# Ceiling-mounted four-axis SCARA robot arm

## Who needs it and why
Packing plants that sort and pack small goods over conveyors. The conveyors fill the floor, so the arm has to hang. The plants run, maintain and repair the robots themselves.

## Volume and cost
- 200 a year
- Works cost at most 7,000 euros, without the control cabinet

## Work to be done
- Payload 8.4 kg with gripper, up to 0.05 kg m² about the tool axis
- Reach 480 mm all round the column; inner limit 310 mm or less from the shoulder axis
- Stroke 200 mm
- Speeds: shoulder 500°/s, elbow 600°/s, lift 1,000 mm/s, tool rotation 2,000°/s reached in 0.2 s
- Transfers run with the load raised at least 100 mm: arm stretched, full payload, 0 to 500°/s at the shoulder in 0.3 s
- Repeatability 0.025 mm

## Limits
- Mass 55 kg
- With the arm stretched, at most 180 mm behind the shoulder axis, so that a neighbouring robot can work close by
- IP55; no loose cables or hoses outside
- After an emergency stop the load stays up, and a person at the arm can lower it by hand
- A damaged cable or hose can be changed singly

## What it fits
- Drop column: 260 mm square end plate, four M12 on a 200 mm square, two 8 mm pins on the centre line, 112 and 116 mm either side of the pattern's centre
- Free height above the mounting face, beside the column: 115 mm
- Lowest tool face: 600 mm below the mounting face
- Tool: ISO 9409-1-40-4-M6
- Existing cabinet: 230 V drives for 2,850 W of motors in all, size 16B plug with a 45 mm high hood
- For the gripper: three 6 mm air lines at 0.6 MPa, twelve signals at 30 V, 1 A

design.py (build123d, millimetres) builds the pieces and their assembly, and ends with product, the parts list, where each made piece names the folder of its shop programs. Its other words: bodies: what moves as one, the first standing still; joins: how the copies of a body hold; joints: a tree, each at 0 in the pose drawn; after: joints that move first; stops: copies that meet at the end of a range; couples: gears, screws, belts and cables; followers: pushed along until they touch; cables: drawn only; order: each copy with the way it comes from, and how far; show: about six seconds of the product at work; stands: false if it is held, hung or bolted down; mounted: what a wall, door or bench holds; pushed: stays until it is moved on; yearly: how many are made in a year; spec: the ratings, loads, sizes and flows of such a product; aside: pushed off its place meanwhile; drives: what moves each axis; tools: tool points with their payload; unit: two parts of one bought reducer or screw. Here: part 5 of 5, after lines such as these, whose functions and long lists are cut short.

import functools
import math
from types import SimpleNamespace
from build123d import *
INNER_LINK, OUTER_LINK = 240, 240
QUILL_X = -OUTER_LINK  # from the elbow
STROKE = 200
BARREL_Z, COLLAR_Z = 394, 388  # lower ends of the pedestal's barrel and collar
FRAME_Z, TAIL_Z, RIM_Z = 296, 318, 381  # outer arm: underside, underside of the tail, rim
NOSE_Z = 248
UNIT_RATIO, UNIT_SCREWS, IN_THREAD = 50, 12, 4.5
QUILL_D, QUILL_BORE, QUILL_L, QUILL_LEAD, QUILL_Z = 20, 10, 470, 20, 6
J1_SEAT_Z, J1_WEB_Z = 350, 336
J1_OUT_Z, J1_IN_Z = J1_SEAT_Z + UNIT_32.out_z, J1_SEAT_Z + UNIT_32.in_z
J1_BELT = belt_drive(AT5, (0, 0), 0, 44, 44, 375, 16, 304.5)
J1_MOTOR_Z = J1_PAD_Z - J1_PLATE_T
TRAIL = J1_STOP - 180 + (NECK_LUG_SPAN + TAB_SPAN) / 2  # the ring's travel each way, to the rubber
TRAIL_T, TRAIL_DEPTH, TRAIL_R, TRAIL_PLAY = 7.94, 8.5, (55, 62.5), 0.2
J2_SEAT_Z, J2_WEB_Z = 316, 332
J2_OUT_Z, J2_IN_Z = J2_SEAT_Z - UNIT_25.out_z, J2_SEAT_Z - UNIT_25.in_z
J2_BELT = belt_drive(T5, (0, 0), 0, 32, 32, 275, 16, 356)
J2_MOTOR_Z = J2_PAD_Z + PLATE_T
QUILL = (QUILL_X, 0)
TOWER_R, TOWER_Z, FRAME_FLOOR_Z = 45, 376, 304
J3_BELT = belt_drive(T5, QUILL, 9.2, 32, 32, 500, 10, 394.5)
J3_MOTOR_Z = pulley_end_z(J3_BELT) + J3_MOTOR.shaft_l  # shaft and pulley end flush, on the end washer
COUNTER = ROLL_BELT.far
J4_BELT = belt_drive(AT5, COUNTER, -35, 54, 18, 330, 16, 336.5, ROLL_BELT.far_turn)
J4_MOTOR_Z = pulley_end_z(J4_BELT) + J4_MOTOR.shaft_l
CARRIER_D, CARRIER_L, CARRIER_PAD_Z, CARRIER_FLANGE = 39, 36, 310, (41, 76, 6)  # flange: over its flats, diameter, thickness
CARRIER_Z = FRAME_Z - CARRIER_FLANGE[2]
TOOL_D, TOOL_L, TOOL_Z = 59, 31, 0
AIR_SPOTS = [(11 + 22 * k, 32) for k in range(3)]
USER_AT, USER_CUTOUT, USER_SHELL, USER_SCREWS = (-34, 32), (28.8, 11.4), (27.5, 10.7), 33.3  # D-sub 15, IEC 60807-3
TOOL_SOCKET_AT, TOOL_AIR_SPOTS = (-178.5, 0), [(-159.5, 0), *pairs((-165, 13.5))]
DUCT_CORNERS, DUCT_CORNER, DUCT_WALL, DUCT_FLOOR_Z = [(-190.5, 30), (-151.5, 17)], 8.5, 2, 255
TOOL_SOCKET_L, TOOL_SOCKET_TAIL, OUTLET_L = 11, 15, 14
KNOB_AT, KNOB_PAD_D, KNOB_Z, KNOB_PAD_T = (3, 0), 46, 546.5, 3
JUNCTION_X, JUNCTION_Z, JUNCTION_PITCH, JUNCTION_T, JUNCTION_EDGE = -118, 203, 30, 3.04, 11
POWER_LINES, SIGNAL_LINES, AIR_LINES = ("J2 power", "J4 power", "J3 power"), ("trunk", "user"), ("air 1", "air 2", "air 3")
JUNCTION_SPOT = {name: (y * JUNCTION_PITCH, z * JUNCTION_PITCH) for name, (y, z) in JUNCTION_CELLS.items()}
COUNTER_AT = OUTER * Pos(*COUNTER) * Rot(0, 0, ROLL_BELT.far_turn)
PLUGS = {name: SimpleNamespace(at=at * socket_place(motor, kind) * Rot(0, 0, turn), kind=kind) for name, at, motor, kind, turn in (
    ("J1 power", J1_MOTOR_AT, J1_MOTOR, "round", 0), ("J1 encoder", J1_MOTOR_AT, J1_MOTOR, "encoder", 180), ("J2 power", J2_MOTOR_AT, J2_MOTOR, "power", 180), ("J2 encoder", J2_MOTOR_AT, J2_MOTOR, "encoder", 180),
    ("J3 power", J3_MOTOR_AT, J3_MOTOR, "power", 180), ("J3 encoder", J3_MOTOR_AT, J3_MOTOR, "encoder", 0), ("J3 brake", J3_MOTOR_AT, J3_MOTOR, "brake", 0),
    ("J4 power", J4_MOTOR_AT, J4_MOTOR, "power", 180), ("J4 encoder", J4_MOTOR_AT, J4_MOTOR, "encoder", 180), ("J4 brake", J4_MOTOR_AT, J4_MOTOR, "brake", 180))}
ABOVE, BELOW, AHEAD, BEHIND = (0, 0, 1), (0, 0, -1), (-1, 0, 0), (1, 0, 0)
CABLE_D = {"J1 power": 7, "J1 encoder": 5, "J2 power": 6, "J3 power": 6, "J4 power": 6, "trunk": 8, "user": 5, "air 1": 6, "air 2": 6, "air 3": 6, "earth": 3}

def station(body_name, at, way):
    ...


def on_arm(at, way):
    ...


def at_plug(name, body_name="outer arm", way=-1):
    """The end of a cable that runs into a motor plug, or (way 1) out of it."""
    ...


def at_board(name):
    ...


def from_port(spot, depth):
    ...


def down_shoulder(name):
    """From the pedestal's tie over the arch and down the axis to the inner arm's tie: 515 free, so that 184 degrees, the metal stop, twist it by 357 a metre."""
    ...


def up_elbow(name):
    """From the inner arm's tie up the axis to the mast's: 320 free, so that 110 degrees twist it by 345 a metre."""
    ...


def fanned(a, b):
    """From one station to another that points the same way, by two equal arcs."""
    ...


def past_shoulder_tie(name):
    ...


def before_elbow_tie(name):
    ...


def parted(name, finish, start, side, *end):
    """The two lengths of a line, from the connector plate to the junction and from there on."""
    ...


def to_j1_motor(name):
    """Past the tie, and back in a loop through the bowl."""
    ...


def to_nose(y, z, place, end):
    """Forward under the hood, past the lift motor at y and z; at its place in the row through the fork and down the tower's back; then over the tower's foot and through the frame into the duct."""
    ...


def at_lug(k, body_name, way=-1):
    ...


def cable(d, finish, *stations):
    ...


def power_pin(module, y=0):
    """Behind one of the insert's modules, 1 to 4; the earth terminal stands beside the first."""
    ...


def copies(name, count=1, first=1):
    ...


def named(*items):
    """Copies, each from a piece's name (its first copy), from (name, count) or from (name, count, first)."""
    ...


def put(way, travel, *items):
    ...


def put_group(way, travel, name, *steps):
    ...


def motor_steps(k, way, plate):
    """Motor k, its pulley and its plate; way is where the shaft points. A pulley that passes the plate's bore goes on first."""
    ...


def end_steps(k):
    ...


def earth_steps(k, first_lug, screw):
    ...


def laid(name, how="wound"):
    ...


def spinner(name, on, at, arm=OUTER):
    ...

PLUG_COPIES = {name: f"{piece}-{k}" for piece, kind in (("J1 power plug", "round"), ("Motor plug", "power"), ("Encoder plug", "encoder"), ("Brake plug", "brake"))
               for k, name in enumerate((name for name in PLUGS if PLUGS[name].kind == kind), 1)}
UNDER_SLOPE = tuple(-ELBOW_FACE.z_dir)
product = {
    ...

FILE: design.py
    # The ranges are the controller's. Rubber is met at 181 degrees of the shoulder (metal at 184), at 110.5 of the elbow, and 2 under and 8 over the quill's stroke; no line passes the roll, which has no stop.
    # The stops hold the drives' peaks, an overrun at teaching speed and a dropped load; after a hit at full speed, bumpers, stop pieces and reducer are looked over and changed.
    # The cabinet's cable comes in a low 16B hood, 45 high, with side entry. Beyond 130 degrees of the shoulder the controller keeps the elbow folded by 80 to 100, so that the outer arm's tail clears it.
    # Zero: the shoulder by its marks, the elbow by a gauge pin, the roll by the collar's pin under the nose's mark, the lift with the collar against a gauge block under the nose.
    "joints": [
        {"name": "shoulder", "type": "hinge", "on": "pedestal", "moves": "inner arm", "at": [0, 0, J1_OUT_Z], "axis": ABOVE, "range": [-180, 180], "after": {"elbow": 90}},
        {"name": "trailing ring", "type": "hinge", "on": "pedestal", "moves": "trailing ring", "at": [0, 0, COLLAR_Z + TRAIL_T / 2], "axis": ABOVE, "range": [-TRAIL, TRAIL]},
        {"name": "elbow", "type": "hinge", "on": "inner arm", "moves": "outer arm", "at": [-INNER_LINK, 0, J2_OUT_Z], "axis": ABOVE, "range": [-110, 110]},
        {**spinner("spline nut", "outer arm", (*QUILL, FRAME_Z + 10)), "name": "roll", "range": [-180, 180]},
        {"name": "lift", "type": "slide", "on": "spline nut", "moves": "quill", "at": [QUILL_X - INNER_LINK, 0, FRAME_Z + 10], "axis": ABOVE, "range": [0, STROKE]},
        spinner("J1 input", "inner arm", (0, 0, J1_SEAT_Z - 10), Pos()), spinner("J1 rotor", "inner arm", (*J1_BELT.far, J1_MOTOR_Z - 10), Pos()),
        spinner("J2 input", "outer arm", (0, 0, J2_SEAT_Z + 10)), spinner("J2 rotor", "outer arm", (*J2_BELT.far, J2_MOTOR_Z + 10)),
        spinner("screw nut", "outer arm", (*QUILL, TOWER_Z - 10)), spinner("J3 rotor", "outer arm", (*J3_BELT.far, J3_MOTOR_Z + 10)),
        spinner("countershaft", "outer arm", (*COUNTER, CARRIER_Z + CARRIER_L / 2)), spinner("J4 rotor", "outer arm", (*J4_BELT.far, J4_MOTOR_Z + 10)),
    ],
    "followers": [{"joint": "trailing ring", "between": ["Trailing ring-1", "Inner arm-1"], "pushed": True}],
    "stops": [{"joint": "trailing ring", "at": side * TRAIL, "between": ["Trailing ring-1", bumper]} for side, bumper in zip((-1, 1), copies("Shoulder bumper", 2))],
    "couples": [
        {"follows": "J1 input", "drive": "shoulder", "ratio": UNIT_RATIO, "between": ["J1 reducer input-1", "J1 reducer output-1"], "unit": True},
        {"follows": "J1 rotor", "drive": "J1 input", "between": ["J1 motor pulley-1", "J1 pulley-1"], "belt": "J1 belt-1"},
        {"follows": "J2 input", "drive": "elbow", "ratio": UNIT_RATIO, "between": ["J2 reducer input-1", "J2 reducer case-1"], "unit": True},
        {"follows": "J2 rotor", "drive": "J2 input", "between": ["J2 motor pulley-1", "J2 pulley-1"], "belt": "J2 belt-1"},
        {"follows": "screw nut", "drive": "lift", "ratio": -360 / QUILL_LEAD, "between": ["Screw nut-1", "Quill-1"], "unit": True},
        {"follows": "J3 rotor", "drive": "screw nut", "between": ["J3 motor pulley-1", "Lift pulley-1"], "belt": "J3 belt-1"},
        {"follows": "countershaft", "drive": "roll", "between": ["Counter pinion-1", "Roll pulley-1"], "belt": "Roll belt-1"},
        {"follows": "J4 rotor", "drive": "countershaft", "between": ["J4 motor pulley-1", "Counter pulley-1"], "belt": "J4 belt-1"},
    ],
    # J1 and J2 are rated by their reducers; the lift by its motor and the nut's top speed; the roll by its motor, whose current the controller keeps to 3.5 A.
    # At top speed the teeth of the roll belt bear 420 N against the peak's 262, those of J4's belt 170 against 87, and those of J1's 320 against 215.
    # The roll has a brake too: with only the screw nut held, the load would spiral down.
    # The speeds are each axis's own top. The controller takes the payload and the quill's height, and keeps the moment on spline nut and elbow bearing under 100 N m:
    # with 8.4 kg and the quill right down, the tool sees 35 m/s2 at most.
    "drives": [
        {"joint": "shoulder", "by": ["J1 motor-1", "J1 motor shaft-1"], "rated": 99, "peak": 281, "speed": 570, "brake": False},
        {"joint": "elbow", "by": ["J2 motor-1", "J2 motor shaft-1"], "rated": 51, "peak": 127, "speed": 670, "brake": False},
        {"joint": "lift", "by": ["J3 motor-1", "J3 motor shaft-1"], "rated": 340, "peak": 800, "speed": 1150, "brake": True, "with": "roll"},
        {"joint": "roll", "by": ["J4 motor-1", "J4 motor shaft-1"], "rated": 5.7, "peak": 12.5, "speed": 2400, "brake": True},
    ],
    "tools": [{"on": "Tool collar-1", "at": [QUILL_X - INNER_LINK, 0, TOOL_Z], "payload_kg": 8.4}],
    # Supply, all from the cabinet through the power connector; the drivers, which also guard the motors against overload,
    # and the two-channel stop circuit, which cuts them and the brake rail, stand there.
    #   230 V three-phase from driver 1, 9 A (27 A peak): the connector's 40 A module, cable 4 x 1.5 mm2 with earth, round plug, J1 motor
    #   230 V three-phase from driver 2, 4.8 A (15 A peak): a 16 A module, cable 4 x 0.75 mm2 with earth, junction, J2 motor
    #   230 V three-phase from drivers 3 and 4, 2.8 and 1.6 A (9 and 5 A peak): 16 A modules, cables 4 x 0.75 mm2 with earth, junction, J3 and J4 motors
    #   5 V, 0.8 A, from the drivers' encoder ports: J1 encoder by its own cable; J2 to J4 by the signal trunk, the arm board and three leads. Their 0 V is their own, and their screens run through
    #   24 V, 1 A, from the cabinet's fused brake output: trunk, arm board, two brake leads, the brakes of J3 and J4, 0.3 A each; it returns by a core of its own
    #   24 V, 1 A, auxiliary: trunk, the arm board's fuse, button lead; the button lights, and feeds both brakes through a diode while it is pressed
    #   3.6 V from the cell on the arm board, behind a diode and a resistor: keeps the turn counts of all encoders, that of J1 back through the trunk
    #   30 V, 1 A, the user's: twelve pins of the D-sub socket, user cable, tool socket. Air at 0.6 MPa: three inlets, three tubes, three outlets
    #   Earth, 1.5 mm2: connector, connector plate, pedestal, inner arm, outer arm, each with a screw of its own; the metal covers by their screws
    # Through the joints run PUR robot cables rated for a twist of 360 degrees a metre, and PU tubes, greased and bound only at the ties.
    "cables": [
        cable(CABLE_D["J1 power"], "orange plastic", power_pin(1), *to_j1_motor("J1 power")),
        cable(CABLE_D["J1 encoder"], "green plastic", power_pin(4, 7), *to_j1_motor("J1 encoder")),
        *parted("J2 power", "orange plastic", power_pin(2, -7), 1, on_arm((17, -10, 512), (0.8, -1, -0.1)), on_arm((30, -28, 498), (0.5, -0.7, -1)), at_plug("J2 power")),
        *parted("J3 power", "orange plastic", power_pin(2, 7), 1, on_arm((-14, 3, 511), (-0.8, -0.3, 1)), on_arm((-44, -7, 530), (-1, -0.3, -0.1)), at_plug("J3 power")),
        *parted("J4 power", "orange plastic", power_pin(3), -1, on_arm((-32, -34, 504), (-0.3, -0.8, -1)), at_plug("J4 power")),
        *parted("trunk", "green plastic", power_pin(4, -7), 1, on_arm((-44, -16, 521), (-1, -0.5, -0.2)), on_arm((-92, -32, 504), (-1, -0.3, -0.4)), at_board("trunk")),
        *parted("user", "grey plastic", from_port(USER_AT, 9), -1, on_arm((-26, -12, 509), (-1, -0.8, -0.1)), *to_nose(-24, 478, -0.5, (*TOOL_SOCKET_AT, DUCT_FLOOR_Z + TOOL_SOCKET_TAIL))),
        *[length for name, inlet, over, way, y, z, place, outlet in (("air 1", 2, (-20, -32, 521), (-1, -0.3, 0.2), -40, 496, -1.5, 1), ("air 2", 1, (-6, -31, 518), (-0.8, -1, 0.3), -36, 491, 0.5, 0),
                                                                    ("air 3", 0, (4, -26, 515), (-0.5, -1, 0), -29, 494, 1.5, 2))
          for length in parted(name, "blue plastic", from_port(AIR_SPOTS[inlet], 17), -1, on_arm(over, way), *to_nose(y, z, place, (*TOOL_AIR_SPOTS[outlet], NOSE_Z + OUTLET_L)))],
        cable(4, "green plastic", at_plug("J2 encoder", way=1), on_arm((29, -39, 467), (-1, 0.1, -0.2)), on_arm((-91, -40, 466), (-1, 0, -0.3)), at_board("J2")),
        cable(4, "green plastic", at_plug("J4 encoder", way=1), on_arm((-66, -36, 466), AHEAD), on_arm((-105, -34, 466), AHEAD), at_board("J4")),
        cable(4, "green plastic", at_plug("J3 encoder", way=1), at_board("J3")),
        cable(3.5, "black plastic", at_plug("J3 brake", way=1), at_board("J3 brake")),
        cable(3.5, "black plastic", at_plug("J4 brake", way=1), on_arm((-133, -45, 455), (-1, -0.3, 0)), at_board("J4 brake")),
        cable(3.5, "black plastic", on_arm((*KNOB_AT, KNOB_Z - 28), BELOW), on_arm((-9, -13, 504), (-1, -0.8, 0)), on_arm((-78, -18, 487), (-1, 0.7, -0.4)), on_arm((-136, 16, 447), (-1, 0.6, -0.8)), at_board("button")),
        cable(CABLE_D["earth"], "green-yellow plastic", power_pin(0.3), station("pedestal", (38, 0, 460), (0, -1, 0)), at_lug(1, "pedestal")),
        cable(CABLE_D["earth"], "green-yellow plastic", at_lug(2, "pedestal", 1), station("pedestal", (44, 28, 424), (-0.5, 1, -0.2)), at_lug(3, "pedestal")),
        cable(CABLE_D["earth"], "green-yellow plastic", at_lug(4, "pedestal", 1), station("pedestal", (-48, 36, 428), (-0.7, -1, 0.5)), *down_shoulder("earth"),
              past_shoulder_tie("earth"), station("inner arm", (-60, 30, 232), (0, 1, 0.4)), station("inner arm", (-26, 62, 256), (1, 0.1, 0.3)), at_lug(5, "inner arm")),
        cable(CABLE_D["earth"], "green-yellow plastic", at_lug(6, "inner arm", 1), station("inner arm", (16, 60, 249), (0, 0.3, -1)), station("inner arm", (-20, 62, 228), AHEAD),
              *fanned(station("inner arm", (JUNCTION_X - JUNCTION_T, 45, 228), AHEAD), before_elbow_tie("earth")),
              *up_elbow("earth"), on_arm((14, 18, 510), (0.5, 1, 0)), on_arm((20, 47, 430), BELOW), at_lug(7, "outer arm")),
    ],
    # The belts are endless and are laid over their pulleys while the motors are slid in
    # The ready-made harness is threaded one line at a time. Down the shoulder's sleeve go the plugs, the round one first; modules and D-sub contacts snap in from behind the connector plate.
    # Down the elbow's sleeve go the outer arm's five leads, junction socket first (16.2 over corners, in a bore of 23.5), the trunk as the last of them. Earth wire and tubes follow.
    # Spare leads for the outer arm come with one plug loose, so that their bare end passes the sleeve beside all other lines.
    # The tool's lead and tubes are fitted to the duct on the bench, and drawn up through the frame's hole; the tubes are cut to length at the junction.
    # In service the hood lifts off with the elbow at 90 degrees; its screws take a 3 mm key 200 long. The nose cover comes off with no line on it, and the roll belt slips down over the duct.
    # The other belts that ring the harness are slipped over its unplugged ends, with the tie cut: J1's at the junction, the motor and the earth screw, J2's at the motors, the board, the earth screw and the tool's socket and outlets,
    # the lift's at the tool's socket and outlets, which are undone from outside. The roll belt is tensioned from below, and then J4's from above.
    "order": [
        {"put": named("Inner arm")},
        {"group": "junction", "steps": [{"put": named("Junction bracket")}, put(BEHIND, 25, ("Air union", 3))]},
        {"put": ["@junction"], "path": [[0, 0, -1], [130, 0, 0], [0, 0, -100]]}, put(BELOW, 80, ("Junction screw", 2)),
        *put_group(ABOVE, 110, "J1 unit", {"put": named("J1 reducer case", "J1 reducer output", "J1 reducer input")}, put(BELOW, 20, "J1 pulley"), put(BELOW, 30, ("J1 pulley screw", 6))),
        put(ABOVE, 50, ("J1 case screw", 12)), put(ABOVE, 20, "J1 seal"),
        *put_group(BELOW, 170, "J1 drive", *motor_steps(1, ABOVE, "J1 motor plate"), put(BELOW, 30, "Harness bracket"), put(BELOW, 20, ("Bracket screw", 2))),
        laid("J1 belt-1"), put(BELOW, 120, ("J1 plate washer", 3), "Large eccentric"), put(BELOW, 140, ("J1 plate screw", 3), "J1 eccentric screw"),
        *earth_steps(2, 5, ("Bonding screw", 1, 2)), put(ABOVE, 20, "Ring dowel", "Elbow O-ring"),
        *put_group(ABOVE, 20, "ring", {"put": named("Elbow ring")}, put(ABOVE, 30, "J2 wear ring", "J2 output dowel", ("Elbow bumper", 2)), put(BELOW, 115, "J2 sleeve"), put(BELOW, 15, ("J2 sleeve screw", 2))),
        *put_group(
            ABOVE, 100, "outer arm", {"put": named("Outer arm frame")},
            *put_group(BELOW, 80, "J2 unit", {"put": named("J2 reducer case", "J2 reducer output", "J2 reducer input")}, put(ABOVE, 20, "J2 pulley"), put(ABOVE, 30, ("J2 pulley screw", 6))),
            put(BELOW, 40, ("J2 case screw", 12)), put(BELOW, 20, "J2 seal"), put(BELOW, 20, "Stop dog"), put(BELOW, 30, ("Stop dog screw", 2)),
            *put_group(BELOW, 70, "countershaft", {"put": named("Countershaft carrier")}, put(BELOW, 20, "Bearing outer ring", "Bearing inner ring"), put(ABOVE, 40, "Bearing spacer"),
                       put(ABOVE, 20, ("Bearing outer ring", 1, 2), ("Bearing inner ring", 1, 2)), put(BELOW, 60, "Countershaft"), put(Plane(COUNTER_AT).x_dir, 8, "Lower key", "Upper key"),
                       put(BELOW, 35, "Counter pinion"), *end_steps(3)),
            put(BELOW, 45, ("Carrier washer", 3), ("Small eccentric", 1, 2)), put(BELOW, 60, ("Carrier screw", 3), ("Eccentric screw", 1, 2)),
            put(ABOVE, 70, "Counter pulley"), put(ABOVE, 50, "Counter washer"), put(ABOVE, 60, "Counter screw"),
            *put_group(BELOW, 200, "ball screw spline", {"put": named("Quill", "Screw nut ring", "Screw nut", "Spline nut ring", "Spline nut")},
                       {**put(BEHIND, 70, "Nut carrier"), "aside": {copy: [0, 0, rise] for nut, rise in (("Screw nut", 2 * QUILL_LEAD), ("Spline nut", -60)) for copy in named(nut, f"{nut} ring")}},
                       put(ABOVE, 30, ("Screw nut screw", 3)), put(BELOW, 30, ("Spline nut screw", 6))),
            put(BELOW, 30, ("Nut carrier screw", 4)), put(BELOW, 290, "Roll pulley"), put(BELOW, 30, ("Roll pulley screw", 6)),
            *put_group(BELOW, 70, "duct", {"put": named("Tool duct")}, put(ABOVE, 65, "Tool socket"), put(BELOW, 20, "Tool socket nut"), put(BELOW, 25, ("Air outlet", 3)), put(BELOW, 10, "Duct O-ring")),
            put(BELOW, 60, ("Duct screw", 2)), laid("Roll belt-1"),
            put(ABOVE, 100, "Lift pulley"), put(ABOVE, 20, ("Lift pulley screw", 6)),
            *put_group(ABOVE, 70, "J4 drive", *motor_steps(4, BELOW, "J4 motor plate")), laid("J4 belt-1"),
            put(ABOVE, 40, ("J4 plate washer", 2), ("Small eccentric", 1, 3)), put(ABOVE, 60, ("J4 plate screw", 2), ("Eccentric screw", 1, 3)),
            *put_group(ABOVE, 50, "J3 drive", *motor_steps(3, BELOW, "J3 motor mount")), laid("J3 belt-1"), put(ABOVE, 20, "J3 mount washer", ("Large eccentric", 1, 2)), put(ABOVE, 60, ("J3 mount screw", 2)),
            put(ABOVE, 30, ("Seat spacer", 3)), put(ABOVE, 90, "Stop seat"), put(ABOVE, 50, ("Seat screw", 3)),
            *put_group(ABOVE, 80, "stop collar", {"put": named("Stop collar")}, put(BELOW, 10, "Stop buffer"), put(BELOW, 10, ("Stop buffer", 1, 2))),
            put(ABOVE, 40, "Quill circlip"), put((0, 1, 0), 30, "Stop collar screw"), put(ABOVE, 20, "Quill plug"),
            *put_group(ABOVE, 50, "J2 drive", *motor_steps(2, BELOW, "J2 motor plate"), put(ABOVE, 20, "Elbow mast"), put(ABOVE, 20, ("Bracket screw", 2, 5))),
            laid("J2 belt-1"), put(ABOVE, 20, ("J2 plate washer", 3), "Small eccentric"), put(ABOVE, 30, ("J2 plate screw", 3), "Eccentric screw"), *earth_steps(3, 7, "Outer arm bonding screw"),
            put(ABOVE, 20, ("Board standoff", 4)), put(ABOVE, 20, "Arm board"), put(ABOVE, 20, ("Board screw", 4)),
            put(AHEAD, 10, "Front gasket"), put(AHEAD, 10, "Front plate"), put(AHEAD, 15, ("Front plate screw", 4)),
            put(BEHIND, 10, "Tail gasket"), put(BEHIND, 10, "Tail plate"), put(BEHIND, 15, ("Tail plate screw", 2))),
        put(BELOW, 120, ("J2 output screw", 12)),
        *[{"put": [copy], "path": [[-31, 0, 0], [-55, -JUNCTION_SPOT[name][0], 0], [0, 0, -80]]} for copy, name in zip(named(("Junction power socket", 3), ("Junction signal socket", 2)), POWER_LINES + SIGNAL_LINES)],
        *[{"put": [copy], "path": [[75, 0, 0], [0, 0, -110]]} for copy in copies("Junction nut", 5)],
        {"put": ["Harness bracket-2"], "path": [[0, 0, -8], [-40, 0, 0], [0, 0, -80]]}, put(BELOW, 80, ("Bracket screw", 2, 3)),
        *[{"put": [copy], "from": list(Plane(PLUGS[name].at).z_dir), "travel": 6} for name, copy in PLUG_COPIES.items()],
        *[{"put": [copy], "path": [[70, 0, 0], [0, 0, -110]]} for copy in named(("Junction signal plug", 2), ("Junction power plug", 3))],
        *[laid(copy, "tied") for copy in named(("Shoulder tie", 1, 2), ("Elbow tie", 2), "Tower tie")],
        put(BELOW, 300, "Nose gasket"),
        *put_group(BELOW, 300, "nose cover", {"put": named("Nose cover")}, put(BELOW, 20, "Quill wiper", "Top buffer")),
        put(BELOW, 70, ("Nose screw", 4)), put(BELOW, 40, "Keyless bush"), *put_group(BELOW, 40, "tool collar", {"put": named("Tool collar")}, put((0, 1, 0), 30, "Collar pin")),
        put(ABOVE, 160, "Hood gasket"),
        *put_group(ABOVE, 160, "hood", {"put": named("Hood")}, put(ABOVE, 20, ("Hood insert", 4)), put(ABOVE, 180, ("Compression limiter", 4)), put(ABOVE, 40, "Brake release button"), put(BELOW, 170, "Button nut")),
        put(ABOVE, 180, ("Hood screw seal", 4)), put(ABOVE, 180, ("Hood screw", 4)), put(ABOVE, 15, ("Well plug", 2)),
        put(ABOVE, 20, "Cap gasket"), put(ABOVE, 20, "Quill cap"), put(ABOVE, 10, ("Cap screw seal", 4)), put(ABOVE, 30, ("Cap screw", 4)),
        *put_group(ABOVE, 30, "pedestal", {"put": named("Pedestal")}, put(BELOW, 30, ("Shoulder bumper", 4), "J1 output dowel"), put(BELOW, 30, "Trailing ring"), put(BELOW, 20, "J1 wear ring")),
        put(ABOVE, 240, ("J1 output screw", 12)), put(ABOVE, 320, "J1 sleeve"), put(ABOVE, 220, ("J1 sleeve screw", 2)),
        {"put": named("Pedestal bracket"), "path": [[0, 0, 10], [30, 0, 0], [0, 0, 190]]}, put(ABOVE, 210, ("Pedestal bracket screw", 2)), *earth_steps(1, 3, "Bonding screw"), laid("Shoulder tie-1", "tied"),
        put(BEHIND, 60, "Port gasket"),
        *put_group(BEHIND, 70, "connector plate", {"put": named("Connector plate")}, put(BEHIND, 30, "Power connector", "Connector seal", ("Connector lever", 2)), put(BEHIND, 50, ("Connector screw", 4)),
                   put(BEHIND, 30, ("Air inlet", 3)), put(BEHIND, 20, "User socket"), put(BEHIND, 20, ("User socket screw", 2)), *earth_steps(0, 1, "Earth screw"), put(BEHIND, 20, "Earth nut")),
        put(BEHIND, 60, ("Connector plate screw", 6)),
        put(BELOW, 60, "Bowl gasket"), put(BELOW, 60, "Bowl"), put(BELOW, 50, ("Bowl screw", 4)),
        put(UNDER_SLOPE, 20, "Elbow gasket"), put(UNDER_SLOPE, 20, "Elbow cover"), put(UNDER_SLOPE, 50, ("Elbow cover screw", 3)),
        put(ABOVE, 20, "Lid O-ring"), put(ABOVE, 20, "Pedestal lid"), put(ABOVE, 20, ("Lid screw", 8)),
    ],
    "show": [
        {"move": {"lift": 180, "shoulder": 35, "elbow": 60, "roll": 90}, "seconds": 1.1}, {"move": {"lift": 10}, "seconds": 0.5}, {"move": {"lift": 180}, "seconds": 0.5},
        {"move": {"shoulder": -60, "elbow": -75, "roll": -120}, "seconds": 1.6}, {"move": {"lift": 10}, "seconds": 0.5}, {"move": {"lift": 180}, "seconds": 0.5},
        {"move": {"lift": 0, "shoulder": 0, "elbow": 0, "roll": 0}, "seconds": 1.3},
    ],
    "spec": {"grams": 47000, "size": [707, 240, 699], "volts": 230, "watts": 2850, "ip": 55, "mates": [["Tool collar-1", "PCD 40"]], "loads": [{"on": "Tool collar-1", "newtons": 83, "way": [0, 0, -1]}]},
}
